**Kick-off memo: long-reach handling arm for the hire fleet**

Our customer rents automation equipment to factories for weeks or months at a time. It wants a floor-mounted six-axis industrial arm that moves between sites, is set up by people who don't know it, and gets knocked. We plan 400 a year.

What it must do:

- Carry 150 kg, with the load's centre 240 mm ahead of the tool flange and 270 mm off its axis.
- Put the wrist centre 2.5 m from the vertical axis at every height from 0.3 to 1.5 m, all round, with no blind sector.
- Turn at 80°/s or more on the three main axes and 140°/s on the wrist axes, and repeat within ±0.15 mm.
- Survive a fully loaded run into an end stop at full speed on any main axis, with damage only to a replaceable part.
- Tell the cell by a hard-wired signal which sector it faces.

Transport:

- At most 1450 kg.
- Folded, within 2.1 x 1.3 x 2.0 m, and movable by fork-lift.

What it must fit:

- Floor plates with eight M24 bolts on a 948 mm circle, 8° to each side of the four diagonals, and a 25 mm pin position on each diagonal.
- Tools to ISO 9409-1-160-6-M10.
- The customer's separate control cabinets: 3 x 400 V, 7.3 kW.

Services: water, air and a control line must reach the forearm. Hirers also hang up to 5 kg of their own gear and cables there, and a snagged tool hose can pull with 200 N.

Environment: IP65, 10 to 55 °C.

The designer's answer:

## What the load asks of each joint

The load's centre lies 230 + 240 = 470 mm ahead of the A5 axis and 270 mm beside it, so its lever is √(470² + 270²) = 542 mm.

For the reach I take 350 mm from A1 to A2, a link arm of 1250 and a forearm of 1300 that is dropped by 55. Stretched level, the wrist centre is 2901 mm out. The worst height in the brief is 1.5 m: 350 + √(2551² − 750²) = 2788 mm. The spare covers cells that nobody measured before the arm arrived.

Static torque of the load alone, at its longest lever:

- A6: 150 × 9.81 × 0.27 = 0.40 kNm
- A5 and A4: 1472 N × 0.542 m = 0.80 kNm
- A3: 1472 × (1.301 + 0.542) = 2.71 kNm
- A2: 1472 × 3.093 = 4.55 kNm, plus about 5 kNm for the arm itself (estimate)

## Layout: keep weight off the far end

| Choice | Taken | Alternative, and why it loses |
|---|---|---|
| Elbow drive | Motor and reducer on A3 | Parallelogram from the column: 150° between stretched and folded brings its bar within 15° of dead centre at both ends, where its force is 1/sin 15°, or four times as high |
| Wrist motors | Three behind the elbow, with concentric shafts | Motors at the wrist: 42 kg × 9.81 × 1.3 m = 0.54 kNm more on A3, and their balancing weight is lost |
| A2's weight | Steel spring counterbalance | None: about 9.5 kNm against the 4.93 that the motor gives. Gas: its pressure rises by 328/283, or 16 %, from 10 to 55 °C, about 1 kNm of imbalance |

The link arm stands on one side of the column, so the forearm folds past it.

## Motors and reducers

All six reducers are cycloidal with their own main bearings, for low backlash. A1 to A3 share one 32 Nm motor, and A4 to A6 one of 12 Nm, so the fleet stocks two kinds. The torque at the joint is motor × ratio / 1.2 for losses.

| Axis | Needed, kNm | Motor gives | Reducer rated |
|---|---|---|---|
| A1 | acceleration only | 4.93 | 4.90 |
| A2 | 4.8 (estimate, balanced) | 4.93 | 7.0 |
| A3 | 2.71 + forearm | 5.33 | 4.41 |
| A4 | 0.80 + wrist | 1.10 | 1.25 |
| A5 | 0.80 + wrist | 1.09 | 1.00 |
| A6 | 0.40 | 0.78 | 0.60 |

A3 keeps 1.70 kNm for the forearm. The wrist, about 88 kg at 1.2 m, takes 1.04 of it. The tilting load on each main bearing still has to be confirmed with the reducer's supplier.

Structure is sized for stiffness. At the extension's waist, 192 outside and 156 inside, the load bends with 1.83 kNm: 4.7 MPa.

## The counterbalance

Two nested springs sit between a piston and the front end of a swinging barrel. With the link arm level they are compressed by 431 and 408 mm at 50.1 and 37.7 N/mm, which makes 37 kN. The line of pull passes 167 mm from A2 and gives 6.2 kNm. The wires see about 720 and 780 MPa, so they are hot-coiled, quenched and tempered.

## A base that turns more than once

A1 turns ±185°, so a fixed block can't stop it. A block under the column takes a ring along until the ring meets a pin in the base. Each crush buffer absorbs 70 kN × 80 mm = 5.6 kJ, against an estimated 5.0 kJ for arm, load and rotor. It is then replaced.

Three cams slide in grooved rails round the column, and each presses its own plunger of a fixed switch, so a hirer can set three sectors without drilling. With all cams on one sector, the cell would learn only whether the arm is in it, and a cut wire would pass for "outside". Each cam is a strip of 72° between two ramps. For other widths, three strips of 30° and three of 60° are to go out with each arm, but aren't in the model yet; to change a strip, one half of the rail comes off.

## Wrist

The A4, A5 and A6 drives run one inside the other. Three splined sleeves float between arm and wrist and take up misalignment. Spiral bevel and spur gears carry the drives to A5 and A6. Shims set each mitre gear, so housings need no matched machining. The three drives are coupled, and the controller must correct for that.

## Materials and processes at 400 a year

| Pieces | Material | Process |
|---|---|---|
| Base, column, bearing cheek | ductile iron | sand-cast, milled |
| Link arm, arm, extension, wrist housings, barrel | aluminium A356 | sand-cast, machined |
| Drive shafts, pins, piston rod | 42CrMo4 | turned, mostly hardened and ground |
| Spur and idler gears | 16MnCr5 | hobbed, case-hardened |
| Piston, spring seat, guide sleeve | C45 | turned |
| Springs | spring steel | hot-coiled |
| Base drum, cam rails | aluminium 6063-T6 | extruded, rolled |
| Brackets, shelf | S235; side bracket S355 | laser-cut, mostly bent |
| Hose clamp ring | S355 | laser-cut, welded |

Sand patterns suit this volume and allow cored hollows. They ask for 1.2° of draft along the pull and 3 mm of stock on machined faces. Iron stays in the base and column. A link arm of iron would weigh 2.6 times as much, and A2 has only 0.13 kNm to spare.

Motors, reducers, bearings, mitre gears, belts, seals, conduits and buffers are bought.

## Cables and hoses

Two circular chains, 64 x 42 with a bend radius of 128, take up A1's turn. One holds the motor cables, the other the resolver cables, water, air and control line. The arm's cables run inside the link arm, with conduits at A2 and A3: 445 mm long for a span of 365, and 480 for 400. The tool's services have their own conduit outside, where they can be changed. No cable enters the wrist. A clamp ring on the flange carries an arm for the tool's hoses.

## Assembly and service

1. The column hangs upside down while the A1 reducer, stop and base are fitted. Then it is turned over.
2. Link arm, A2 motor and counterbalance follow. A press closes the springs while the tie bolts are set.
3. Arm and wrist are built on benches. The wrist slides into the splined sleeves with the brakes lifted.
4. Boxes and hose brackets come last; then oil and zeroing.

Motors come off from outside. Gauge cartridges zero each axis after a swap. Once the rear duct is off, the base drum comes away in halves to reach the chains.

## Check against the brief

The model that follows doesn't have the fork pockets or the 30° and 60° cam strips yet, nor the new crush buffers that this table asks for. It can't be released before these and A2's torque are settled.

| Target | Verdict |
|---|---|
| 150 kg at the stated centre | Not shown: A2 is the tightest, at an estimated 4.8 of 4.93 kNm. Before release the sum must be redone with weighed parts and the motor's torque at 55 °C; if nothing is left, A2 needs a stronger motor |
| 2.5 m, 0.3 to 1.5 m high, all round | Met: 2.79 m at worst, ±185°, of which A1's new crush buffers may take 5° at each end |
| 80 and 140°/s | Met: slowest are A3 at 90 and A4 at 160 |
| ±0.15 mm | To be tested |
| Full-speed run into a stop | Missed. A1 holds by calculation only if the drive has cut out: at rated torque the motor would add 4.9 kNm × 0.28 rad = 1.4 kJ, and the buffer has 0.6 to spare. A2 missed: its 24 mm buffer takes at most 70 kN × 24 mm = 1.7 kJ, and the load alone brings 2.0. A3 missed too: load and rotor bring about 1.3 kJ before the forearm's own share, and the same buffer can't be squeezed flat. All three axes need crush buffers sized for everything that moves, its weight and a motor still driving at peak torque. Their stroke, the stops' strength and the range that this costs have to be worked out |
| Sector signal | Met: with one sector to each plunger, the cell can tell three apart, of about 76° each as delivered, and a cut wire doesn't pass for one of them. Elsewhere no plunger is pressed, so the hirer must slide the cams to the sectors that the cell uses |
| 1450 kg | Met: 1280 kg |
| Folded 2.1 x 1.3 x 2.0 m | As drawn, about 1.84 x 1.16 x 1.82; to be checked again with the fork pockets and with the range that crush buffers take from A2 and A3. If A2 leans back 10° less, the folded elbow rises by 1.25 m × (sin 136° − sin 146°) = 0.17 m, and only 0.18 is to spare |
| Fork-lift | Missed: two M20 threads on each side are ready for bolt-on fork pockets, but the pockets are still to be designed. A pair must go out with every arm, calculated with its screws for the folded arm's weight and centre of gravity; it may use some of the 170 kg to spare |
| Floor plate, tool flange | Met: eight 26 mm holes on a 948 mm circle, 8° to each side of the diagonals, with a 25 mm pin hole on each; six M10 on 160 mm round a 100 mm recess |
| 400 V, 7.3 kW | To be tested on a real cycle; lifting at 80°/s in its worst pose, A2 alone takes 4.8 × 1.4 × 1.2, or about 8 kW, so the customer must say what peak the cabinets allow |
| Services on the forearm | Met: two couplings and a socket |
| 5 kg of gear, 200 N hose pull | Open: the gear takes about 0.05 of A2's spare 0.13 kNm, itself an estimate; a snag at full reach adds about 0.6, which A2 can hold only briefly, from its peak of 11.6. Brackets and hose arm have still to be calculated for the pull |
| IP65, 10 to 55 °C | To be tested |
| Set up by strangers, knocked | To be tried out: the sockets for power and data differ in size, and a guard and a post shield the sector switch. How hard a knock the rest must bear is a question for the customer |

A weak spot that isn't settled: about 13 kg of extra gear on the arm would push A2 past its continuous torque when it leans back. The customer must say whether hirers can be held to 5 kg; if not, A2 needs more torque. Another: the buffers of A2 and A3 stop an overrun, not a crash, and A1's hold only if its drive has cut out, so the controller must guard all three axes until they are replaced.

design.py (build123d, millimetres) builds the pieces and their assembly, and ends with product, the parts list, where each made piece names the folder of its shop programs. Its other words: bodies: what moves as one, the first standing still; joins: how the copies of a body hold; joints: a tree, each at 0 in the pose drawn; stops: copies that meet at the end of a range; loops: pins that close a linkage; couples: gears, screws, belts and cables; followers: pushed along until they touch; springs: their two ends; cables: drawn only; order: each copy with the way it comes from, and how far; show: about six seconds of the product at work; stands: false if it is held, hung or bolted down; mounted: what a wall, door or bench holds; pushed: stays until it is moved on; yearly: how many are made in a year; spec: the ratings, loads, sizes and flows of such a product; drives: what moves each axis; tools: tool points with their payload. Part 1 of 7:

FILE: design.py
"""Each casting is drawn in the frame of its link: first the blank with its stock, then the list of cuts that finish it."""

import math
from dataclasses import dataclass, replace
from functools import cache
from itertools import groupby

from build123d import *


# ---------------------------------------------------------------- axes and pose

A2_OUT, A2_HIGH = 350, 750
LINK_LENGTH = 1250
FOREARM_DROP, FOREARM_LENGTH = 55, 1300
FLANGE_OUT = 230
A2, A3, A5 = -146, 150, -99
RANGES = {"A1": (-185, 185), "A2": (-146, 0), "A3": (-119, 155), "A4": (-350, 350), "A5": (-125, 125), "A6": (-350, 350)}
RATIOS = {"A1": 185, "A2": 185, "A3": 200, "A4": 110, "A5": 109, "A6": 78}

WORLD = Location()
LINK = Pos(A2_OUT, 0, A2_HIGH) * Rot(0, A2, 0)
ARM = LINK * Pos(LINK_LENGTH, 0, 0) * Rot(0, A3, 0)
FORE = ARM * Pos(0, 0, -FOREARM_DROP)
SWING = FORE * Pos(FOREARM_LENGTH, 0, 0) * Rot(0, A5, 0)
X, Y, Z = Vector(1, 0, 0), Vector(0, 1, 0), Vector(0, 0, 1)

# ---------------------------------------------------------------- shop sizes

STOCK = 3  # on each machined face of a casting
DRAFT = 1.2  # of the castings' walls that lie along the pull
LEAD = 0.8  # lead-in of bores and spigots
PRESS, GRIP, DRIVEN = 0.016, 0.03, 0.06  # interference: of rings and of hubs with a set screw; of cups, sleeves and ground shanks; of pins and bushes that nothing else holds
SHRUNK = 0.09  # of steel in aluminium: it holds to 120 C
BOND = 0.04  # play of a pin that is set in retaining compound
SLIDE, SLIP = 0.02, 0.06  # play: of a bearing's standing ring, or a ground pin; of a spigot in its recess
END_PLAY, FLOAT = 0.05, 0.3  # along the shaft: at each thrust bearing; at each end of a splined sleeve
RIB = 0.4  # a rubber plug stands so far into its bore
PITCH = {3: 0.5, 4: 0.7, 5: 0.8, 6: 1, 8: 1.25, 10: 1.5, 12: 1.75, 16: 2, 20: 2.5, 24: 3}
CLEAR = {3: 3.4, 4: 4.5, 5: 5.5, 6: 6.6, 8: 9, 10: 11, 12: 13.5, 16: 17.5, 20: 22}
CORE = {3: 2.5, 4: 3.3, 5: 4.2, 6: 5, 8: 6.8, 10: 8.5, 12: 10.2, 16: 14, 20: 17.5, 24: 21}
HEAD = {3: 5.5, 4: 7, 5: 8.5, 6: 10, 8: 13, 10: 16, 12: 18, 16: 24, 20: 30}
BUFFER_D, CRASH_BUFFER_D, BUFFER_STUD, BUFFER_STUD_L = 50, 56, 10, 15
BUFFER_H = {"Crash buffer": 120, "Buffer": 24, "Wrist buffer": 12}  # of A1, of A2 and A3, of A5
SPLINE_M, SPLINE_ANGLE, SPLINE_THIN = 0.6, 25, 0.02  # involute splines, centred on their flanks: shaft and hub each give so much
SPLINE_DEEP, RELIEF_L, RELIEF_R = 1.5, 9, 1  # the hob runs out in a relief, where a hub's set screw bears; a hub is bored to that size and broached
STEM_D, NOTCH_D, NOTCH_DEEP, NOTCH_H, GAUGE_GAP = 12, 8, 10, 9, 2  # for zeroing: a cartridge's stem ends just over a notch in the next link


# ---------------------------------------------------------------- drawing aids

def frame(at, way, across=None):
    """The place whose z axis runs from at along way."""
    return Plane(Vector(at), x_dir=across, z_dir=way).location


def spot(place, x=0, y=0, z=0):
    return (place * Pos(x, y, z)).position


def heading(place, way=Z):
    return (place * Pos(way)).position - place.position


def polar(r, angle):
    return r * math.cos(math.radians(angle)), r * math.sin(math.radians(angle))


def mirrored(points, angle):
    """Corners (u, v) or (u, v, radius), mirrored in the line through the origin at that angle."""
    return [(*polar(math.hypot(*p[:2]), 2 * angle - math.degrees(math.atan2(p[1], p[0]))), *p[2:]) for p in points]


def ring(place, r, z, count=0, first=0, angles=None):
    """Points on a circle about the z axis of place."""
    return [spot(place, *polar(r, a), z) for a in angles or [first + 360 * k / count for k in range(count)]]


def square(place, half_x, half_y, z=0):
    return [spot(place, i * half_x, j * half_y, z) for i in (-1, 1) for j in (-1, 1)]


def outline(points, plane=Plane.XZ):
    """A sketch through corners (u, v) or rounded corners (u, v, radius)."""
    corners, stations, edges = [Vector(*p[:2]) for p in points], [], []
    for k, p in enumerate(points):
        here = corners[k]
        back, on = (corners[k - 1] - here).normalized(), (corners[(k + 1) % len(points)] - here).normalized()
        if len(p) == 2:
            stations.append((here, None, here))
            continue
        half = math.radians(back.get_angle(on)) / 2
        reach = p[2] / math.tan(half)
        stations.append((here + back * reach, here + (back + on).normalized() * (p[2] / math.sin(half) - p[2]), here + on * reach))
    for (start, middle, end), (following, _, _) in zip(stations, stations[1:] + stations[:1]):
        if middle is not None:
            edges.append(Edge.make_three_point_arc(start, middle, end))
        if (following - end).length > 1e-4:
            edges.append(Edge.make_line(end, following))
    return plane * Face(Wire(edges))


def oblong(u0, u1, v0, v1, r, plane=Plane.XY):
    return outline([(u, v, r) if r else (u, v) for u, v in ((u0, v0), (u1, v0), (u1, v1), (u0, v1))], plane)


def at_x(x):
    return Plane.YZ.offset(x)


def at_y(y):
    return Plane.XZ.offset(-y)


def at_z(z):
    return Plane.XY.offset(z)


def slab(sketch, way):
    return Solid.extrude(sketch, way)


def block(x0, x1, y0, y1, z0, z1, r=0):
    return slab(oblong(x0, x1, y0, y1, r, at_z(z0)), Z * (z1 - z0))


def rod(at, way, d, length):
    return Solid.make_cylinder(d / 2, length, Plane(Vector(at), z_dir=way))


def spun(points, place=WORLD):
    """A body of revolution through (r, z) about the z axis of place."""
    return Solid.revolve(outline(points), 360, Axis.Z).moved(place)


def tapered(sketch, way, high):
    """A prism with draft: it narrows along way, or widens if high is negative and it runs against way."""
    return extrude(sketch, abs(high), dir=way * math.copysign(1, high), taper=math.copysign(DRAFT, high), mode=Mode.PRIVATE).solid()


def ridged(u0, u1, v0, v1, r, plane):
    """A rounded section whose sides have draft from a parting at v = 0."""
    lean = math.tan(math.radians(DRAFT))
    return outline([(u0 - v0 * lean, v0, r), (u1 + v0 * lean, v0, r), (u1, 0), (u1 - v1 * lean, v1, r), (u0 + v1 * lean, v1, r), (u0, 0)], plane)


def bevelled(u0, u1, v0, v1, r, plane):
    """The core inside it: the corners are cut where the outside's are rounded."""
    c, lean = 0.7 * r, math.tan(math.radians(DRAFT))
    side = [(c - v0 * lean, v0), (-(v0 + c) * lean, v0 + c), (0, 0), ((v1 - c) * lean, v1 - c), (c + v1 * lean, v1)]
    return outline([(u1 - u, v) for u, v in side] + [(u0 + u, v) for u, v in side[::-1]], plane)


def ridged_across(u0, u1, v0, v1, r, plane):
    """The same from a parting at u = 0."""
    return ridged(v0, v1, u0, u1, r, Plane(plane.origin, x_dir=plane.y_dir, z_dir=-plane.z_dir))


def sculpted(rows, wall=0, plane=at_x, section=oblong):
    """A smooth body through rows (station, u0, u1, v0, v1, corner radius); with wall, the room inside it."""
    return Solid.make_loft([section(u0 + wall, u1 - wall, v0 + wall, v1 - wall, max(r - wall, 6), plane(s)).outer_wire() for s, u0, u1, v0, v1, r in rows])


def stepped(outside, inside, chamfer=0.5):
    """The profile (r, z) of a turned piece from rows (d, z0, z1) along its outside and its bore, with every edge chamfered; a step under 1 mm is all chamfer."""
    points = [(d / 2, z) for d, z0, z1 in outside for z in (z0, z1)]
    points += [(d / 2, z) for d, z0, z1 in inside[::-1] for z in (z1, z0)] or [(0, outside[-1][2]), (0, outside[0][1])]
    profile = []
    for k, p in enumerate(points):
        back, on = Vector(*points[k - 1]) - Vector(*p), Vector(*points[(k + 1) % len(points)]) - Vector(*p)
        c = min(chamfer, 0.4 * back.length, 0.4 * on.length)
        step, land = (back, on) if back.X else (on, back)
        if not p[0] or on.cross(back).Z <= 0:
            profile.append(p)
        elif step.length < 1:
            profile.append((p[0], p[1] + math.copysign(max(step.length, 0.5), land.Y)))
        else:
            profile += [(p[0] + v.X * c, p[1] + v.Y * c) for v in (back.normalized(), on.normalized())]
    return profile


def flanks(module, teeth, angle, radii, thin, z=0):
    """Points at those radii on each involute flank, counter-clockwise, with a tooth toward +x; thin is taken off a tooth at the pitch circle."""
    pitch = module * teeth / 2

    def roll(r):
        slope = math.acos(min(pitch * math.cos(math.radians(angle)) / r, 1))
        return math.tan(slope) - slope

    return [[Vector(*polar(r, 360 * k / teeth + side * math.degrees((math.pi / 2 - thin / module) / teeth + roll(pitch) - roll(r))), z) for r in radii[::-side]] for k in range(teeth) for side in (-1, 1)]


def toothed(points, length):
    """A prism on the flanks through those points."""
    edges = [edge for a, b in zip(points, points[1:] + points[:1]) for edge in (Edge.make_three_point_arc(*a), Edge.make_line(a[-1], b[0]))]
    return slab(Face(Wire(edges)), Z * length)


def tooth_gaps(module, teeth, angle, thin, z0, z1):
    """What a hob takes away."""
    pitch = module * teeth / 2
    return rod((0, 0, z0), Z, 2 * (pitch + 2 * module), z1 - z0) - toothed(flanks(module, teeth, angle, (pitch - 1.25 * module, pitch - 0.2 * module, pitch + module + 0.1), thin, z0 - 1), z1 - z0 + 2)


def spline_teeth(d):
    return round(d / SPLINE_M) - 2


def spline_flanks(d, z=0):
    """Of the hub on a shaft of that diameter."""
    return flanks(SPLINE_M, spline_teeth(d), SPLINE_ANGLE, (d / 2 - 1.1, d / 2 - SPLINE_M, d / 2 + 0.1), -SPLINE_THIN, z)


def spline_bore(d, z0, z1):
    return toothed(spline_flanks(d, z0), z1 - z0)


def spline_socket(d, mouth, floor):
    """A blind splined bore, with its lead-in."""
    lead = mouth + math.copysign(SPLINE_DEEP, floor - mouth)
    return [spline_bore(d, *sorted((mouth, floor))), spun([(0, mouth), (d / 2, mouth), (d / 2 - SPLINE_DEEP, lead), (0, lead)])]


def spline_gaps(d, end, last):
    """Between the teeth of a shaft, from its end into the relief behind last."""
    way = math.copysign(1, last - end)
    return tooth_gaps(SPLINE_M, spline_teeth(d), SPLINE_ANGLE, SPLINE_THIN, *sorted((end - way, last + way * RELIEF_R)))


def relief_behind(d, end, last):
    return d, last, last + math.copysign(RELIEF_L, last - end)


def relief(d, near, far):
    floor = d / 2 - SPLINE_DEEP
    return spun([(d / 2 + 1, near), (floor, near, RELIEF_R), (floor, far, RELIEF_R), (d / 2 + 1, far)])


def groove(d, z, wide, deep):
    return spun([(r, z + side * wide / 2) for r, side in ((d / 2 - deep, -1), (d, -1), (d, 1), (d / 2 - deep, 1))])


def strip(points, t, plane):
    """The section of a bent sheet whose one face runs through points; the metal lies to their left, the inside radius is 1.5 t."""
    runs = [(Vector(*b) - Vector(*a)).normalized() for a, b in zip(points, points[1:])]
    near, far = [], []
    for p, before, after in zip(points, runs[:1] + runs, runs + runs[-1:]):
        mitre = Z.cross(before + after).normalized()
        q, turn = Vector(*p) + mitre * (t / mitre.dot(Z.cross(after))), before.cross(after).Z
        radii = ((2.5 * t,), (1.5 * t,))[::1 if turn > 0 else -1] if abs(turn) > 1e-6 else ((), ())
        near.append((*p, *radii[0]))
        far.append((q.X, q.Y, *radii[1]))
    return outline(near + far[::-1], plane)


def corrugated(points, ends, d, bore, clamps, pitch=9, deep=3.5):
    """A corrugated conduit along a smooth line through points; it is drawn plain under the clamps."""
    line = Edge.make_spline([Vector(p) for p in points], ends, scale=False)
    ribs = 2 * round(line.length / pitch)
    side = ends[0].cross(Z if abs(ends[0].Z) < 0.9 else X)

    def hoop(t, diameter):
        way = line.tangent_at(t)
        return Wire.make_circle(diameter / 2, Plane(line.position_at(t), x_dir=way.cross(Z if abs(way.Z) < 0.9 else side).cross(way), z_dir=way))

    def grooved(k):
        return k % 2 and all((line.position_at(k / ribs) - p).length > 16 for p in clamps)

    hoops = [hoop(k / ribs, d - 2 * deep * grooved(k)) for k in range(ribs + 1)] + [hoop(k / 24, bore) for k in range(24, -1, -1)]
    skin = Shell([face for a, b in zip(hoops, hoops[1:] + hoops[:1]) for face in [Face.make_surface_from_curves(a.edge(), b.edge())]])
    return Solid(skin).fix()


# ---------------------------------------------------------------- cuts and screws

@dataclass(frozen=True)
class Cut:
    """One machined feature, from its mouth at along way.

    kind: drill, ream, bore (flat-bottomed, to size), tap, spot (flat-bottomed), face (a plane to bear on), back (a face reached through its bore) or seat (a recess that fits, with a lead-in).
    A face or seat is round, or long x wide between the centres of its corners; the blank stands band deep inside its wall.
    """
    kind: str
    at: Vector
    way: Vector
    d: float
    depth: float
    band: float = 0
    long: float = 0
    wide: float = 0
    across: Vector = None
    lead: bool = True

    def seen_from(self, place):
        back = place.inverse()
        return replace(self, at=spot(back, *self.at), way=heading(back, self.way), across=heading(back, self.across) if self.across is not None else None)

    def solid(self):
        place, r, deep = frame(self.at, self.way, self.across), self.d / 2, self.depth
        if self.long or self.wide:
            return slab(oblong(-r - self.long / 2, r + self.long / 2, -r - self.wide / 2, r + self.wide / 2, r, at_z(-1)), Z * (deep + 1)).moved(place)
        if self.kind == "tap":
            pilot = deep + 2.5 * PITCH[self.d]
            return spun([(0, -1), (r, -1), (r, deep), (CORE[self.d] / 2, deep), (CORE[self.d] / 2, pilot), (0, pilot)], place)
        if self.kind == "seat" and self.lead:
            return spun([(0, -1), (r + LEAD + 1, -1), (r, LEAD), (r, deep), (0, deep)], place)
        return spun([(0, -1), (r, -1), (r, deep), (0, deep)], place)


def holes(kind, spots, way, d, depth):
    return [Cut(kind, Vector(p), way, d, depth) for p in spots]


def faced(at, way, d, band, **shape):
    """The stock over the plane through at is taken off."""
    return Cut("face", Vector(at) - way * STOCK, way, d, STOCK, band, **shape)


def seat(at, way, d, depth, band=STOCK + 1):
    return Cut("seat", Vector(at), way, d, depth, band)


def hub_tap(d, bore, outside, z, angle=90):
    """The thread of a set screw, through the wall of a hub."""
    return Cut("tap", Vector(*polar(outside / 2, angle), z), -Vector(*polar(1, angle)), d, (outside - bore) / 2 + 1, across=Z)


def cutters(cuts):
    return [c.solid() for c in cuts]


def seen_from(place, cuts):
    return [c.seen_from(place) for c in cuts]


@dataclass(frozen=True)
class Screws:
    """A set of like screws: their heads bear at spots in the frame of a link, they point along way and clamp grip."""
    d: int
    length: int
    grip: float
    spots: list
    way: object
    link: Location
    body: str
    standard: str = "ISO4762"

    def seats(self):
        return zip(self.spots, self.way if isinstance(self.way, list) else [self.way] * len(self.spots))

    def holes(self, start=0, depth=None):
        return [Cut("drill", p + w * start, w, CLEAR[self.d], (depth or self.grip - start) + 1) for p, w in self.seats()]

    def sinks(self, depth, d=None):
        return [Cut("spot", p - w * depth, w, d or HEAD[self.d] + 2, depth) for p, w in self.seats()]

    def threads(self, depth=None):
        depth = depth or math.ceil(self.length - self.grip + 1.6 * PITCH[self.d])
        return [Cut("tap", p + w * self.grip, w, self.d, depth) for p, w in self.seats()]

    def holes_from_behind(self):
        return [Cut("drill", p + w * self.grip, -w, CLEAR[self.d], self.grip + 1) for p, w in self.seats()]

    def places(self, shift=0):
        return [self.link * frame(p + w * shift, -w) for p, w in self.seats()]


def buffer_threads(places):
    return [Cut("tap", p.position, -heading(p), BUFFER_STUD, BUFFER_STUD_L + 3) for p in places]


def gauge_way(place, depth):
    return Cut("ream", place.position, -heading(place), STEM_D, depth)


def notch_under(gauge, reach):
    """Where the notch pin stands when its axis is at the zeroing position."""
    return gauge * Pos(0, 0, -reach - GAUGE_GAP - NOTCH_H)


def notch_seat(place):
    return Cut("ream", place.position, -heading(place), NOTCH_D, NOTCH_DEEP + 1)


def oil_port(place, d=None):
    return Cut("tap", place.position, -heading(place), d or OIL_THREAD, OIL_THREAD_L + 3)


def listed(cuts):
    """The tapped holes of a bought unit."""
    return [{"male": False, "d": c.d, "pitch": PITCH[c.d], "from": tuple(c.at), "to": tuple(c.at + c.way * c.depth)} for c in cuts if c.kind == "tap"]


# ---------------------------------------------------------------- base

FOOT_R, FOOT_FLAT, FOOT_PAD_Z, SHOULDER_Z = 503, 445, 39, 95
FOOT_BOLT_R, FOOT_BOLT_SPREAD = 474, 8  # eight M24 floor bolts, and a pin between each pair
FOOT_CORNERS = (45, 135, 225, 315)
TROUGH_Z, PEDESTAL_Z, FLOOR_T = 44, 185, 18  # a cone carries the pedestal
# The cables roll in two self-supporting circular chains, which leave the inlet to both sides and meet again under the deck
# One takes the motor cables, the other the resolver cables and the tool's supply. A chain bends at three times its height: a 16 mm cable in its outer layer at 8.4 diameters.
CHAIN_W, CHAIN_H, CHAIN_WALL, CHAIN_BEND, CHAIN_SPREAD = 64, 42, 5, 128, 22  # its ends lie so many degrees beside the inlet, and beside the hole in the deck
CHAIN_SIDES, CHAIN_TURNS = {"power": -1, "resolver": 1}, {"power": 39, "resolver": 304}  # where each turns upward; this rolls half as far as A1, which may overrun to 203 degrees
LOOP_R, GUARD_R, GUARD_T, GUARD_Z0, GUARD_Z1, GUARD_SCREW_Z = 342, 302, 1.9, 52, 280, 125
LOOP_LOW = TROUGH_Z + CHAIN_H / 2
LOOP_HIGH = LOOP_LOW + 2 * CHAIN_BEND
RIB_ANGLES, CONE_TOP, CONE_FOOT = range(30, 360, 60), (184, 150), 304
CHAIN_FEET = [Rot(0, 0, 180 + side * CHAIN_SPREAD) * frame((LOOP_R, 0, TROUGH_Z), Z, -Y) for side in CHAIN_SIDES.values()]  # the brackets of the fixed ends; their ears lie along y
# A1's oil is drained through a hose, whose end is parked in a blind thread behind the connector panel, and filled through a pipe in the column's tub
OIL_HOSE_D, OIL_THREAD, OIL_THREAD_L = 10, 12, 9
A1_DRAIN, A1_DRAIN_PARK = frame((20, 0, PEDESTAL_Z - 8), -Z, -X), frame((-560, 0, 44), Z, X)
CONE_WAY = frame(Vector(-CONE_TOP[0], 0, CONE_TOP[1]) * 0.35 + Vector(-CONE_FOOT, 0, TROUGH_Z) * 0.65, (TROUGH_Z - CONE_TOP[1], 0, CONE_FOOT - CONE_TOP[0]))
GUARD_WAY = Cut("drill", Vector(-GUARD_R - GUARD_T, 0, 98), X, OIL_HOSE_D + 6, GUARD_T + 1)
A1_FILLER, FILLER_THREAD, FILLER_HOLE = Pos(-165, 30, 336), 16, 38
DRUM_T, DRUM_R0, DRUM_TOP, DRUM_LIP, DRUM_LEAN, DRUM_ARC = 3, 432, 232, 12, 6.7, 179.8
DRUM_HOLES = (40, 100, 140)  # in each of its halves, which come off under the cam rails
DUCT_HALF, DUCT_LOW, DUCT_TOP, DUCT_WALL, PANEL_LEAN = 165, 14, 212, 15.88, 14.5  # the duct's sides are cut from plate, not cast with the foot
SPOUT_Y, SPOUT_FLOOR, SPOUT_TOP = DUCT_HALF - DUCT_WALL, 28, 90  # the base's cable spout
LOOP_CLAMP, LOOP_Z = Pos(-462, 0, SPOUT_FLOOR), 66  # holds the fixed end of the cables' loop
BASE_EARTHS = [frame((-478, side * 100, SPOUT_FLOOR), Z, -X) for side in (1, -1)]  # on bare metal
PANEL = Plane((-568, 0, 114), x_dir=-Y, z_dir=heading(Rot(0, PANEL_LEAN, 0), -X)).location  # the duct's rear face; z points out, y up
PANEL_T, PANEL_HALF = 4.76, 98
BOX, BOX_DEEP, BOX_WALL, LID_T = 160, 78, 4, 10
MOTOR_BOX = PANEL * Plane((-DUCT_HALF, 8, -77), x_dir=Z, z_dir=-X).location  # z points away from the duct, x to the rear
DATA_BOX = PANEL * Plane((DUCT_HALF, 8, -77), x_dir=Z, z_dir=X).location
BOX_PORT_D, BOX_PORT_X = 64, 25
PORT_WAYS, EARTH_WAY = [(BOX_PORT_X + x, y) for x, y in (polar(19.5, a) for a in (90, 210, 330, 30, 150, 270))], (BOX_PORT_X, 0)  # the cables' holes in a port's seal
CABLE_D, EARTH_D = {"power": [16] * 3 + [11] * 3, "resolver": [7] * 6}, 5
BOARD_W, BOARD_H, BOARD_T, BOARD_POSTS = 116, 116, 1.6, 52
BOARD = DATA_BOX * Pos(0, 0, BOX_WALL + 40)
RESOLVER_SOCKETS, DATA_SOCKET, SWITCH_SOCKET, PROBE_SOCKET = [(17.2 * k - 43, -41) for k in range(6)], (44, 22), (44, 2), (44, -14)  # on the board
SOCKET_HOLES, SOCKET_OPENINGS = {6: (70, 32), 16: (103, 32), 24: (130, 32)}, {16: (82, 35), 24: (108, 35)}  # housings of size 6B, 16B and 24B
DUCT_LID_T = 6.35
SWITCH_X, SWITCH_Z = -500, DUCT_TOP + DUCT_LID_T
SWITCH, SWITCH_GLAND = Pos(SWITCH_X, 0, SWITCH_Z), (-52, -44, 12)
SWITCH_HALF, SWITCH_H, HOOD_T, HOOD_REAR, HOOD_FRONT, HOOD_FOOT = 68, 91, 3.04, -45, 36, 96  # the switch, and the folded guard that carries it
POST, POST_W, POST_H = SWITCH * Pos(31, -83, 0), 19.05, 85  # a fender beside the plungers
PLUNGER_TIP, PLUNGER_PRESSED, PLUNGER_TRAVEL = 42, 3.5, 6  # from the switch's middle; it trips after 1 mm

# A1 turns more than once, so its stop trails: a block under the column, with a buffer at each end, takes a ring along by its tooth, until the ring meets a pin in the base
# The stretched arm with its load brings 4.3 kJ at 95 degrees a second, and the motor's rotor 0.7 kJ. A buffer crushes at an even 70 kN: it takes both in 71 of its 80 mm, or 16 degrees, and is then renewed.
# The pin is sheared with 92 kN and bears on the base with 300 MPa at most; each of the block's screws is pulled with 90 kN of the 150 kN that it stands.
A1_SCREW_R, A1_SCREW_STEP = 238, 22.5
STOP_BLOCK_X, STOP_BLOCK_T, STOP_BLOCK_H, STOP_BLOCK_ANGLE, STOP_SCREW_GRIP = 217, 63.5, 133.35, 30, 108  # the angle: to the middle of a buffer
STOP_RING_T, STOP_RING_R0, STOP_RING_R1 = 19.05, 166.5, 214
STRIKER_X0, STRIKER_X1, STRIKER_SCREW_X, STRIKER_SCREW_Y = 222, 289, 256, 24  # a pad above and one below make the tooth as high as the buffer
STOP_PIN_R, STOP_PIN_D, STOP_PIN_L, STOP_PIN_DEEP = 197, 30, 70, 52
STOP_TOOTH_ANGLE = 56  # between the middles of block and tooth, when they meet
STOP_RING_TRAVEL = RANGES["A1"][1] + 2 - 180 + STOP_TOOTH_ANGLE
A1_BUFFERS = [Rot(0, 0, side * STOP_BLOCK_ANGLE) * frame((260, -side * BUFFER_H["Crash buffer"] / 2, PEDESTAL_Z + STOP_RING_T / 2), Y * side) for side in (1, -1)]
A1_FLANGE_Z = 300
STOP_DOWEL, STOP_DOWEL_D = Vector(A1_SCREW_R, 0, A1_FLANGE_Z), 25  # takes the shear of a crash, between the block's two screws

# ---------------------------------------------------------------- column

DECK_R, DECK_Z, DECK_UNDER, DECK_TOP, LAND_Z = 455, 312, 392, 410, 330
WALL_Y, INNER_WALL, OUTER_Y, OUTER_WALL, REAR_Y = -50, 28, 278, 16, 243
HOOD_R, WINDOW_R, POCKET_Y, A2_FACE_Y = 240, 184, -8, -52
SHOULDER_Y, SHOULDER_R, SHOULDER_LEAN = 192, 110, 39  # the hood rounds into a cone, and the outer wall leans in to meet it
WALL_LEANS = [(90, 129, SHOULDER_LEAN, 220), (20, 20, 21, 400)]  # at the top and at the front: the way from A2, how far out, by how many degrees, with what radius
WINDOW_CORNER, WINDOW_FLOOR_Y, TOWER_Z = 38, 176, 324
A2_AXIS = frame((A2_OUT, 0, A2_HIGH), -Y, X)
A1_MOTOR = frame((0, 92, 450), -Z, -X)
A2_MOTOR = frame((A2_OUT, 50, A2_HIGH), -Y, -X)
A2_FILLER = A2_MOTOR * Rot(0, 0, -22) * frame((0, -127, 0), -Z)
A2_DRAIN, A2_DRAIN_PARK = (Pos(A2_OUT, 0, A2_HIGH) * Rot(0, turn, 0) * frame((0, A2_MOTOR.position.Y, -124), Y, tail) for turn, tail in ((0, X), (-90, (-1, 0, -1))))  # the parked end
HARNESS_HOLE, HARNESS_D = (-314, 93), 106  # where the cables rise out of the base
DECK_HOLDER = frame((*HARNESS_HOLE, DECK_TOP + 8), -Z, Z.cross(Vector(*HARNESS_HOLE)))
HARNESS_ANGLE = math.degrees(math.atan2(*HARNESS_HOLE[::-1]))
CHAIN_HEADS = [Rot(0, 0, HARNESS_ANGLE + side * CHAIN_SPREAD) * frame((LOOP_R, 0, LOOP_HIGH + CHAIN_H / 2), -Z, -Y) for side in CHAIN_SIDES.values()]  # the brackets of the chains' moving ends
WALL_PORT = (225, 462)  # where the arm's cables cross the inner wall
SHELF_Y, CHEEK_Z, CHEEK_Y0, CHEEK_Y1 = -447, 475, -440, -394
SHELF_TOP, RIM_T = DECK_TOP + 2, 18
# The deck's brim sweeps up to the shelf: x; then y and z where it leaves the deck, in its dish, and on its rim.
APRON = [(-84, -336, 407, -390, 409, -437, 411), (-25, -345, 407, -396, 393, -439, 390), (36, -348, 406, -396, 374, -440, 357), (110, -336, 404, -388, 359, -430, 338), (190, -302, 398, -352, 349, -401, 331)]
CHEEK_DOWELS = [Vector(x, -418, CHEEK_Z) for x in (-352, -240)]
REAR_X, REAR_KNEE, REAR_TOP = -438, 458, (-394, 628)
COVER_T = 1.52
REAR_SLOPE = frame((REAR_X, -20, REAR_KNEE), (REAR_KNEE - REAR_TOP[1], 0, REAR_TOP[0] - REAR_X), -Y)
COVER_SIDE_TOP, COVER_LIP, COVER_LIP_FROM = 466, 23, 16  # its side flanges: the upright one, and the narrow one along the slope
RAIL_R, RAIL_T, RAIL_Z, RAIL_H, RAIL_JOINT = 452, 14, 236, 72, 74
RAIL_GROOVES, GROOVE_W, GROOVE_DEEP, GROOVE_PITCH = 5, 6, 6, 12
GROOVE_LIP, UNDERCUT_W = 2, 8.6  # of the three grooves that take cams; the screws lie in the other two
RAIL_HOLES, RAIL_ARC = (2.5, 30, 60, 90, 120, 150, 177.5), 179.6
TRACKS = [RAIL_Z + RAIL_H / 2 + k * GROOVE_PITCH for k in (2, 0, -2)]  # each carries a cam strip
PLUNGERS = [frame((PLUNGER_TIP, 0, z - SWITCH_Z), X) for z in TRACKS]  # in the switch's frame
CAM_R, CAM_W, CAM_ARC, CAM_CLAMP_ARC = -SWITCH_X - PLUNGER_TIP + PLUNGER_PRESSED, 13, 72, 2.8
CAM_STEP = CAM_ARC + 2 * CAM_CLAMP_ARC  # as delivered, the three sectors lie side by side
CAM_ENDS = [RAIL_JOINT + (180 - RAIL_ARC) / 2 + k * CAM_STEP for k in (0, -1, 1)]
CAM_STRIPS = [Rot(0, 0, end - CAM_ARC) * Pos(0, 0, z) for end, z in zip(CAM_ENDS, TRACKS)]
CAM_CLAMPS = [Rot(0, 0, end) * Pos(0, 0, z) for end, z in zip(CAM_ENDS, TRACKS)] + [place * Rot(180, 0, 0) for place in CAM_STRIPS]
# A2's stop: a post on the inner wall, with a buffer on two sides, which the link arm's lugs meet 1.5 degrees past the range; from A2
A2_POST_X, A2_POST_ANGLE, A2_POST_Y = -204, 217.5, -157
A2_POST = [(A2_POST_X, A2_POST_X * math.tan(math.radians(A2_POST_ANGLE))), (A2_POST_X, -240, 6), (-258, -240, 6), *mirrored([(A2_POST_X, -210)], A2_POST_ANGLE)]
A2_BUFFERS = [frame((A2_OUT + x, A2_POST_Y + 27, A2_HIGH + z), (u, 0, v)) for (x, z), (u, v) in ([(A2_POST_X, -182), (1, 0)], mirrored([(A2_POST_X, -182), (1, 0)], A2_POST_ANGLE))]
CREST = [(222, 976), (162, 976), (112, 930)]  # the top of the inner wall, under its plate
RATING_PLATE = frame((66, OUTER_Y, 695), Y, X)
COLUMN_FRONT = [(322, LAND_Z), (520, 620)]
# Each axis is zeroed with A2 at -90, A3 at 90 and the others at 0.
GAUGE_REACH = {"A1 gauge cartridge": 229, "Gauge cartridge": 75, "Wrist gauge cartridge": 36}
A1_GAUGE = frame((-205, 330, 372), Z, X)
A1_NOTCH = notch_under(A1_GAUGE * Rot(0, 0, 32), GAUGE_REACH["A1 gauge cartridge"])

# ---------------------------------------------------------------- counterbalance: x runs from the trunnion to the pin

TRUNNION, BALANCE_Y, PIN = (-326, 626), -223, (-22, 174)
TRUNNION_D, TRUNNION_HEAD, TRUNNION_HALF, PIN_D, PIN_SHANK_D, ROD_D = 40, 48, 205, 35, 45, 40
PIN_AT = spot(LINK, PIN[0], BALANCE_Y, PIN[1])
PIN_REACH = math.hypot(PIN_AT.X - TRUNNION[0], PIN_AT.Z - TRUNNION[1])
BALANCE = Pos(TRUNNION[0], BALANCE_Y, TRUNNION[1]) * Rot(0, -math.degrees(math.asin((PIN_AT.Z - TRUNNION[1]) / PIN_REACH)), 0)
BALANCE_AXIS = frame((0, 0, 0), X, Y)
GUIDE_X0, GUIDE_NOSE, GUIDE_D, GUIDE_BORE, GUIDE_BUSH = 172, 404, 60, 41, (44, 30)  # two bushes carry rod and piston; their outside and length
BARREL_R, BARREL_WALL, BARREL_X0, BARREL_X1, BARREL_HALF = 160, 12, -190, 372, 169
END_T, TIE_Y, TIE_Z = 15.88, 149, 91  # the ends are cut from plate, not cast
FRONT_END_PEAK, REAR_END_PEAK = 194, 186  # of their outlines, before rounding; the rear end dips into the column's scoop, and stays 5 clear of it
PLATE_T = 3.04
EYE_SHANK, EYE_W, EYE_GAP, EYE_THREAD = 70, 25, 50, (28, 1.5, 28)  # a size 35 rod end for cylinders, M28 x 1.5 so long
PISTON_X, ROD_X0, SEAT_D, SEAT_T, SEAT_STEP = -76, -56, 300, 8, 6
# The springs pull with 18.8 kN when the link arm stands upright, and 37 kN when it lies level; their wires, quenched and tempered, then see 720 and 780 MPa.
# With the rated load 240 ahead of the flange and 270 beside it, A2's drive is left with 4.8 kN m at most, of its 4.93: leaning back at -128 degrees. Reaching forward, it is 4.3.
# Each spring has 9 a side to what lies round it. Its pilots' play takes 0.5 of that, its swelling 1.2, its tolerance (bore +3/-0) 3 and the casting 1.
SPRINGS = {"Outer spring": (278, 28, 8, 750), "Inner spring": (204, 22, 10.5, 715)}  # outside, wire, active coils, free length
PILOT_PLAY = 1  # on the diameter
OUTER_PILOT, INNER_PILOT = (outside - 2 * wire - PILOT_PLAY for outside, wire, *_ in SPRINGS.values())

# ---------------------------------------------------------------- link arm: x runs from A2 to A3

HUB_R, HUB_Y, HUB_BACK = 230, -93, -168
HEAD_R, HEAD_Y, HEAD_FACE, WEB_Y, RECESS_R = 158, -185, -284, -215, 137
LINK_WALL, STEP_WALL = 14, 38
BEAM = [(-110, -372, -112, -194, 88, 50), (70, -397, -104, -222, 105, 54), (220, -406, -116, -218, 107, 52), (370, -410, -146, -206, 107, 48),
        (520, -411, -172, -195, 108, 46), (670, -411, -187, -183, 109, 44), (820, -409, -192, -171, 112, 42), (970, -402, -192, -161, 118, 40),
        (1080, -386, -191, -157, 130, 36), (1170, -334, -190, -156, 146, 26), (LINK_LENGTH, -283, -189, -156, 156, 14)]
HORN = [(20, 62, 430, -390, -402, -300, 30), (70, 4, 330, -387, -398, -300, 32), (110, -38, 228, -381, -388, -298, 32), (150, -64, 132, -374, -378, -294, 30),
        (190, -70, 56, -367, -368, -292, 27), (218, -59, 14, -358, -358, -296, 21), (231, -40, -6, -346, -346, -306, 13)]  # z; x from, to; the outer face at both; the inner face; radius
SWELL_TOP, SWELL_Y0, SWELL_Y1 = 160, -191, -277  # the head swells into the beam's belly; it takes an added stop
SWELL = [(100, 70), (130, 70), (127, 134, 10), (96, SWELL_TOP, 40), (-14, SWELL_TOP, 200), (-130, 132), (-130, 100)]
HORN_ROOM = [(50, 72, 320, -370, -316, 14), (110, 14, 190, -364, -314, 14), (150, 14, 98, -358, -311, 14), (184, 14, 44, -352, -310, 12)]
HORN_FACE = -366
LINK_CLAMPS = [frame((165, -412, -55), -Y, X), frame((1037, -412, -15), -Y, X)]
A3_AXIS = frame((0, 0, 0), -Y, X)  # in the arm's frame
A3_HEAD = frame((LINK_LENGTH, 0, 0), -Y, X)  # in the link arm's
CLUSTERS = (0, 120, 240)
A2_LUGS = [[(-120, -185), (-176, -217, 12), (-176, -140)]]
A2_LUGS.append(mirrored(A2_LUGS[0], A2_POST_ANGLE + RANGES["A2"][0] / 2))  # the second
STRIP_T, STRIP_W, STRIP_Y, STRIP_FROM, STRIP_ARC = 12.7, 38.1, -72, -120, 80  # a curved bar on the hub's rim, for the cams of a range switch
# A3's stop: a post on the link arm's inner face, with a buffer on both sides, between two lugs of the arm
A3_POST_R, A3_POST_HALF, A3_POST_Y, A3_GAP = 199, 24, -122, 5
A3_BUFFERS = [frame((LINK_LENGTH - A3_POST_R, A3_POST_Y - 26, side * A3_POST_HALF), Z * side) for side in (1, -1)]
# The harness is clamped where it enters the link arm and where it leaves it, and has a sleeve between.
STEP_OUTER, STEP_INNER, STEP_R, STEP_Z = (31, -355), (-50, HUB_BACK), 340, -56  # the slanted wall that closes the beam at the shoulder; it curves round the hub
STEP_FACE = frame(Vector(*STEP_OUTER, -40) + (Vector(*STEP_INNER) - Vector(*STEP_OUTER)).normalized() * 60, Z.cross(Vector(*STEP_INNER) - Vector(*STEP_OUTER)), Z)
SHOULDER_COLLAR, EARTH_HOLE = STEP_FACE * Pos(4, 0, 0) * Rot(0, 15, 0), (52, 14)  # the collar
ELBOW_CLAMP, ELBOW_CLAMP_HIGH = A3_HEAD * Rot(0, 0, 174) * frame((109, 0, STOCK - WEB_Y), Z, -X), 92  # its foot
LINK_EARTH = STEP_FACE * frame((46, 92, 0), Z, -Y)  # on bare metal
A2_GAUGE = Rot(0, -48, 0) * frame((255, -136, 0), -Y, Z)
A2_NOTCH = Pos(A2_OUT, 0, A2_HIGH) * Rot(0, -90, 0) * notch_under(A2_GAUGE, GAUGE_REACH["Gauge cartridge"])  # on the column

# ---------------------------------------------------------------- arm: x runs along the forearm

ARM_REAR, ARM_FRONT, ARM_WALL, TUBE_R = -205, 555, 13, 118
ARM_BODY = [(-208, -87, 87, -316, 198, 26), (-110, -87, 87, -291, 193, 26), (-10, -87, 87, -264, 181, 28), (90, -87, 87, -234, 161, 32),
            (190, -85, 85, -207, 131, 40), (290, -80, 80, -186, 93, 50), (390, -70, 70, -170, 62, 58), (470, -62, 62, -152, 42, 58)]
ARM_TUBE = [(0, -150), (72, -150), (104, -20, 500), (115, 220, 2000), (TUBE_R, 440, 2000), (TUBE_R, ARM_FRONT + STOCK), (0, ARM_FRONT + STOCK)]
FORE_AXIS = frame((0, 0, 0), X, -Y)  # in the forearm's frame
ARM_AXIS = Pos(0, 0, -FOREARM_DROP) * FORE_AXIS
A3_FACE_Y, A3_BOSS_R, A3_MOTOR_Y = -125, 168, 75
A3_MOTOR = frame((0, A3_MOTOR_Y, 0), -Y, -X)
MOTOR_PITCH = 164
WRIST_MOTORS = {axis: frame((ARM_REAR, 0, -FOREARM_DROP + k * MOTOR_PITCH), X, Y) for axis, k in (("A4", 1), ("A5", 0), ("A6", -1))}
MOTOR_SPIGOT, MOTOR_BOLTS, MOTOR_SHIFT = 130, 165 / math.sqrt(8), 2.5  # IEC 60072 FF165; the outer motors shift so far each way, to take their belts and to tension them
REAR_BEARING_X, FRONT_BEARING_X = -118, 537
ARM_PLUG_X, ARM_PLUG_D = 412, 96
A3_GAUGE = frame((112, -48, -268), Y, heading(Rot(0, -25, 0), X))
A3_NOTCH = Pos(LINK_LENGTH, 0, 0) * Rot(0, 90, 0) * notch_under(A3_GAUGE, GAUGE_REACH["Gauge cartridge"])  # on the link arm
EXTENSION, INPUT_RING_X, GEAR_RING_X, A4_FLANGE_X, A4_FLANGE_END = 200, 755, 812, 885, 908
# The back of the extension's flange is turned; at 28 kN, a nut's hardened washer presses on it with 130 MPa.
NUT_SEAT, WAIST_R, NUT_WASHER = 20, 96, (10.5, 20, 2)
NUT_GROOVE = (2 * TUBE_R, ARM_FRONT + NUT_SEAT + 3, 6, TUBE_R - WAIST_R + 0.5)  # diameter, middle, width, depth
GEAR_RING = FORE_AXIS * Rot(0, 0, 146.25)  # the A4 gauge's cap lies toward x
A4_CAP = GEAR_RING * frame((116, 0, 848.5), X, Z)
A4_GAUGE_D, A4_GAUGE_SUNK = 20, 20  # the cartridge passes the ring, and is screwed into the reducer's case, on an O-ring
A4_GAUGE_SEAT = A4_CAP * Pos(0, 0, -A4_GAUGE_SUNK)

# ---------------------------------------------------------------- wrist, in the forearm's frame

HUB_X0, HUB_FLANGE_X, FORK_X, CROSS_X = 955, 983, 997, 1096
FORK_ROWS = [(FORK_X - STOCK, -100, 100, -100, 100, 99), (1030, -122, 108, -98, 98, 80), (1070, -140, 120, -94, 94, 46), (1120, -146, 129, -89, 89, 24),
             (1180, -146, 130, -86, 86, 16), (1240, -146, 130, -85, 85, 16), (FOREARM_LENGTH, -146, 130, -84, 84, 16)]
FORK_GAP, NOSE_X, NOSE_LEAN, SEAT_Y, FLOOR_Y, CHEEK_OUT = 92, 1165, 35, -138, -105, 130
# A5's stop: the swing housing's neck meets a buffer on the nose between the fork's cheeks, a degree past the range
A5_BUFFERS = [frame((NOSE_X - polar(41, NOSE_LEAN)[1], 0, side * (12 + polar(41, NOSE_LEAN)[0])), heading(Rot(0, -side * NOSE_LEAN, 0), X)) for side in (1, -1)]
LID_R0, LID_R1, LID_RIM, LID_HIGH = 80, 88, 18, 29
LID_SEAL_INSET, LID_SEAL_D, LID_GROOVE_W, LID_GROOVE_DEEP = 14.8, 1.8, 2.381, 1.4  # squeezed by 22 %
CROSS = frame((CROSS_X, 0, 0), -Y, -X)
PIVOT = frame((FOREARM_LENGTH, 0, 0), -Y, -X)
PIVOT_OUT = frame((FOREARM_LENGTH, 0, 0), Y, X)
SWING_IN, SWING_OUT, A6_AXIS = frame((0, 0, 0), -Y, X), frame((0, 0, 0), Y, X), frame((0, 0, 0), X, -Y)  # in the swing housing's frame
SWING_BACK_Y, SWING_RIM_Y, SWING_FLANGE_Y, A5_FLANGE_Y, A5_CARRIER_Y, NECK_R, NECK_X = -78.5, 24, 48, 76, 118, 89, 150
A5_GAUGE = frame((1190, 123, 0), Y, Z)
A5_NOTCH = Pos(-FOREARM_LENGTH, 0, 0) * notch_under(A5_GAUGE, GAUGE_REACH["Wrist gauge cartridge"])  # on the A5 reducer's case
A6_GAUGE = frame((136, 96, 0), Y, Z)  # its notch, and that of A4, is cut in the reducer's carrier
NECK_PAD_Y = 2 - FORK_GAP  # the pad opposite that gauge is faced, and passes the fork's cheek at both ends of A5's range
# All that follows lies inside arm and wrist
SHAFT_D, MID_D, OUTER_D = 15, 30, 45  # the drives of A5, A6 and A4, one inside the other
BELT_PITCH, BELT_W, BELT_T, PULLEY_L, ARM_TEETH = 8, 20, 2.4, 26, 32  # HTD 8M
GROOVE_D, GROOVE_TIP_R, PULLEY_GROOVE_DEEP = 5.556, 0.8, 3.8
PULLEY_D = ARM_TEETH * BELT_PITCH / math.pi - 1.372
ARM_BELT_X = {"A6": -187, "A4": -156}

# A sealed ball bearing in the A4 pulley, between two circlips, locates the A6 tube; its outer ring has room all round, so that it takes thrust only. The tube's front end floats in its needles.
LOCATOR, LOCATOR_ROOM, RETAINER = (MID_D, 47, 9), 0.2, (43, 68, 1.9)  # bore, outside, width
A4_PULLEY = FORE_AXIS * Pos(0, 0, ARM_BELT_X["A4"])
# The wrist's gears run in oil. Module, teeth, face, bore, hub; the diameter round the bore's mouth; from the apex to the bore's two ends
BIG_GEAR, SMALL_GEAR, SPIRAL = (2.5, 32, 14, MID_D, 40, 32, 43, 62), (2.5, 22, 12, SHAFT_D, 26, 22, 19.05, 36.5), 20
# A shim behind each mitre gear sets its mounting distance to 0.05, from the measured housing, and so the backlash; one before each small gear then sets its shaft's end play.
MITRE_SHIM, SHIM_RANGE = 1.5, 0.5  # as drawn, and each way
# Under the long cover, a spur gear on each cross shaft drives its like on A5 through an idler.
SPUR_M, SPUR_TEETH, IDLER_TEETH, SPUR_W, SPUR_L, SPUR_THIN = 2, 42, 60, 12, 19, 0.06
SPUR_Z = {"A6": 113, "A5": 133.5}
IDLER_AXIS = frame(((CROSS_X + FOREARM_LENGTH) / 2, 0, 0), -Y, -X)
IDLER_Z = {axis: z + SPUR_L - SPUR_W for axis, z in SPUR_Z.items()}
IDLER_BEARING, AXLE_Z0, AXLE_Z1 = (20, 42, SPUR_W), 78, IDLER_Z["A5"] + SPUR_W
# Both cross tubes run in like cartridges, which slide into the fork and are screwed to it. The one in A5 is also the journal of the swing housing's second bearing, which floats on it.
SLEEVE_D, SLEEVE_FLANGE_D, SLEEVE_Z0, SLEEVE_Z1, SLEEVE_SCREW_R, SLEEVE_SCREWS = 85, 112, 47, SPUR_Z["A6"], 49.5, 6
WRIST_BEARING, PIVOT_BEARING = (MID_D, 62, 16), (SLEEVE_D, 110, 13)
HUB_SEAL, PIVOT_SEAL = (36, 62, 7), (SLEEVE_D, PIVOT_BEARING[1], 10)
PIVOT_BOSS_Z, PIVOT_SEAT_DEEP = 82.5, PIVOT_BEARING[2] + PIVOT_SEAL[2] + 1

# ---------------------------------------------------------------- hose package

HOSE_D, HOSE_BORE, HARNESS_HOSE_D = 84, 70, 62
RIB_D, RIB_PITCH, RIB_STEPS = 5, 9, 6  # of the conduits that bend
DRESS_T, TRAY_T = 6.35, 3.04
TOP_RAIL = Pos(-156, 0, 208) * Rot(0, 7, 0)  # in the arm's frame
RAIL_FEET, SPACER_L = (0, 395), 34
RAIL_HEEL, RAIL_SKEW, RAIL_KINK, RAIL_TIP, RAIL_TIP_BEND = 152, 9.5, -164, 34, 20  # it closes on the arm toward the front, and its rear tip is bent outward
RAIL_LOW, RAIL_TOP, RAIL_END, RAIL_SLOTS = 66, 114, 492, [150 * k - 134 for k in range(4)]
HOLDER_PAD_Z, HOLDER_Y = 86, -135
HOLDERS = {"large": frame((352, HOLDER_Y, 156), -Y, X) * Rot(0, 0, 150), "small": frame((245, HOLDER_Y, 140), -Y, X) * Rot(0, 0, 150)}
HOLDER_EARS = {"large": 60, "small": 48}
SIDE_PAD_Y, SIDE_X, SHELF_PAD_Y, SHELF_Z = 118, 292, 104, -185
SHELF_OUT, SHELF_PLATE_Y = 330, 160
SHELF_TOE, SHELF_HEEL = (7, -294), (-34, -300)  # the slanted lower edge of the plate that hangs under it
TRAY = Pos(SIDE_X, 0, 130) * Rot(0, 4.3, 0)
# The column's clamps stand on bosses, so high that the floors of their pockets lie 5 over A1's chains
CLAMP_FOOT, CLAMP_POCKET_WALL, CLAMP_POCKET_GAP = 16, 7, 5
CLAMP_Z = LOOP_HIGH + CHAIN_H / 2 + CLAMP_POCKET_GAP + CLAMP_POCKET_WALL + CLAMP_FOOT
COLUMN_CLAMPS = [frame((-34, 428, CLAMP_Z), Z, X), frame((430, -116, CLAMP_Z), Z, -Y)]
REAR_HOLDER = frame((-378, REAR_Y + COVER_T, 396), Y, X) * Rot(0, 0, 45)
HARNESS_CLAMP = frame((WALL_PORT[0], -212, DECK_TOP), Z, Y)
CLAMP_GRIP, CLAMP_SCREW_Y, HARNESS_SCREW_Y, CLAMP_HALF, CLAMP_W, CLAMP_HIGH = 64, 52, 43, 65, 40, 102
RING_Z, RING_T, RING_R, RING_GAP, RING_TURN = 210, 12.7, 108, 3, -26.5
HOSE_RING = A6_AXIS * Rot(0, 0, RING_TURN)  # in the swing housing's frame; the hose arm rises along x
# The lugs hang from the rim, at the ends of the ring's two halves. Their screws lie in the ring's middle plane, so that 9 kN each don't fold it
LUG_W, LUG_H, LUG_L = 15.875, 25.4, 22
LUG_Y, LUG_DROP = RING_R + LUG_W / 2, (LUG_H - RING_T) / 2  # the screw from the ring's axis; the bar's middle under the screw
RING_LUGS = [HOSE_RING * frame((half * RING_GAP / 2, side * LUG_Y, RING_Z + RING_T / 2), X * half, Z) for half in (1, -1) for side in (1, -1)]
HOSE_ARM_D, HOSE_ARM_X, HOSE_ARM_L, HOSE_ARM_RISE = 31.75, 106, 256, 8.5
HOSE_ARM = HOSE_RING * Pos(HOSE_ARM_X, 0, RING_Z + RING_T / 2) * Rot(0, -HOSE_ARM_RISE, 0)
CONNECTOR, CONNECTOR_TOP = HOSE_ARM * Pos(HOSE_ARM_L - 22, 0, 0) * Rot(-18, 0, 0), 30
SQUEEZE = 0.04  # a slit clamp is drawn so much closer than what it grips
HOSE_GRIP = 24
TAB_Z, TAB_LEAN, TAB_Y = -115, 35, 215  # the side bracket's slanted tab
AIR_SEAT = Pos(SIDE_X, TAB_Y, TAB_Z) * Rot(0, TAB_LEAN, 0) * Pos(40, 0, DRESS_T)
HOSE_ENDS = {"water": frame((379, 217, -212), (0, 0.2, -1)), "air": AIR_SEAT * frame((0, 0, 52), -Z)}  # in the arm's frame
TOOL_SOCKET = frame((SIDE_X, 198, 118), -X, Y)
SLEEVE_CLIP, HARNESS_SLEEVE_D = frame((163, 121, 101), (-66, 6, 10), Y), 46  # closes the harness's sleeve over the A3 motor

# ---------------------------------------------------------------- screws


def radial(r, z, angles, lean=0):
    return [Vector(*polar(r, a), z) for a in angles], [-Vector(*polar(math.cos(math.radians(lean)), a), math.sin(math.radians(lean))) for a in angles]


def motor_screws(place, half, flange, d, length, link, body):
    return Screws(d, length, flange, square(place, half, half, -flange), heading(place), link, body)


def clamp_screws(places, half, link, body, length=80):
    return Screws(8, length, CLAMP_GRIP, [spot(p, 0, y, CLAMP_GRIP) for p in places for y in (-half, half)], -heading(places[0]), link, body)


def pair(place, half, z):
    return [spot(place, x, 0, z) for x in (-half, half)]


def socket_holes(place, size, z):
    return square(place, *[pitch / 2 for pitch in SOCKET_HOLES[size]], z)


def gauge_screws(place, link, body):
    return Screws(5, 16, 8, pair(place, 17, 8), -heading(place), link, body)


RAIL_ANGLES = [RAIL_JOINT + half + a for half in (0, 180) for a in RAIL_HOLES]
RAIL_ROWS = [RAIL_Z + RAIL_H / 2 + k * GROOVE_PITCH for k in (-1, 1)]
LID_SPOTS = [(FOREARM_LENGTH + x, z) for x, z in (polar(LID_R1 - 9, a) for a in (-90, -45, 0, 45, 90))] + \
            [(CROSS_X + 4 + x, z) for x, z in (polar(LID_R0 - 9, a) for a in (130, 180, 230))] + [(x, s * z) for x, z in ((1114, 71), (1176, 74), (1238, 76)) for s in (-1, 1)]
PANEL_SOCKETS = {"large": PANEL * Pos(-130, 20, PANEL_T) * Rot(0, 0, 90), "small": PANEL * Pos(124, -15, PANEL_T) * Rot(0, 0, 90)}
PANEL_PLUGS = {"Large blanking plug": (56, [(8, -2)]), "Blanking plug": (20, [(-64, 42), (44, 62), (-6, -64), (44, -64)]), "Media coupling": (20, [(-6, 60), (72, -2)])}
X30 = MOTOR_BOX * frame((BOX / 2, 0, 42), X, Y)
X31, X32, DATA_GLAND, EARTH_STUD = (DATA_BOX * frame((BOX / 2, y, z), X, Y) for y, z in ((-28, 50), (22, 20), (22, 52), (-50, 24)))
SWITCH_PLUG = MOTOR_BOX * Pos(-40, BOX / 2, 52) * Rot(0, -70, 0)
LUG_T = 1.5
SHELF_SPOTS = [Vector(x, SHELF_PAD_Y + DRESS_T, -160) for x in (-68, -42, 16, 42)]

SCREWS = {
    "Drum screw": Screws(5, 12, DRUM_T + 0.4, *radial(DRUM_R0 + 2, 104, [a + half for half in (0, 180) for a in DRUM_HOLES], DRUM_LEAN), WORLD, "base", "ISO7380"),
    "Panel screw": Screws(6, 16, PANEL_T, square(PANEL, DUCT_HALF - DUCT_WALL / 2, PANEL_HALF - 16, PANEL_T), -heading(PANEL), WORLD, "base"),
    "Duct lid screw": Screws(6, 16, DUCT_LID_T, [Vector(x, side * (DUCT_HALF - DUCT_WALL / 2), SWITCH_Z) for x in (-505, -450) for side in (-1, 1)], -Z, WORLD, "base"),
    "Duct side screw": Screws(10, 25, 12, [Vector(x, side * (SPOUT_Y - 12), z) for side in (1, -1) for x, z in ((-540, 44), (-470, 66))], [Y, Y, -Y, -Y], WORLD, "base"),
    "Switch screw": Screws(5, 12, HOOD_T, [spot(SWITCH, 16, side * (SWITCH_HALF + HOOD_T), z) for side in (1, -1) for z in (28, 76)], [-Y, -Y, Y, Y], WORLD, "base", "ISO7380"),
    "Switch guard screw": Screws(6, 10, HOOD_T, [spot(SWITCH, x, side * (HOOD_FOOT - 10), HOOD_T) for side in (1, -1) for x in (-26, -2)], -Z, WORLD, "base"),
    "Post screw": Screws(8, 20, DUCT_LID_T, [spot(POST, 0, 0, -DUCT_LID_T)], Z, WORLD, "base", "ISO7380"),
    "Motor box screw": Screws(6, 16, BOX_WALL, square(MOTOR_BOX, 14, 56, BOX_WALL), -Y, WORLD, "base"),
    "Data box screw": Screws(6, 16, BOX_WALL, square(DATA_BOX, 14, 56, BOX_WALL), Y, WORLD, "base"),
    "Motor box lid screw": Screws(5, 16, 4, square(MOTOR_BOX, 71, 71, BOX_DEEP + 4), -Y, WORLD, "base"),
    "Data box lid screw": Screws(5, 16, 4, square(DATA_BOX, 71, 71, BOX_DEEP + 4), Y, WORLD, "base"),
    "Board screw": Screws(3, 8, BOARD_T, square(BOARD, BOARD_POSTS, BOARD_POSTS, BOARD_T), Y, WORLD, "base"),
    "Motor socket screw": Screws(4, 10, 5, socket_holes(X30, 24, 5), -heading(X30), WORLD, "base"),
    "Panel socket screw": Screws(4, 10, 5, [p for s in PANEL_SOCKETS.values() for p in socket_holes(s, 16, 5)], -heading(PANEL), WORLD, "base"),
    "Loop clamp screw": Screws(8, 80, 68, [spot(LOOP_CLAMP, 0, y, 68) for y in (-56, 56)], -Z, WORLD, "base"),
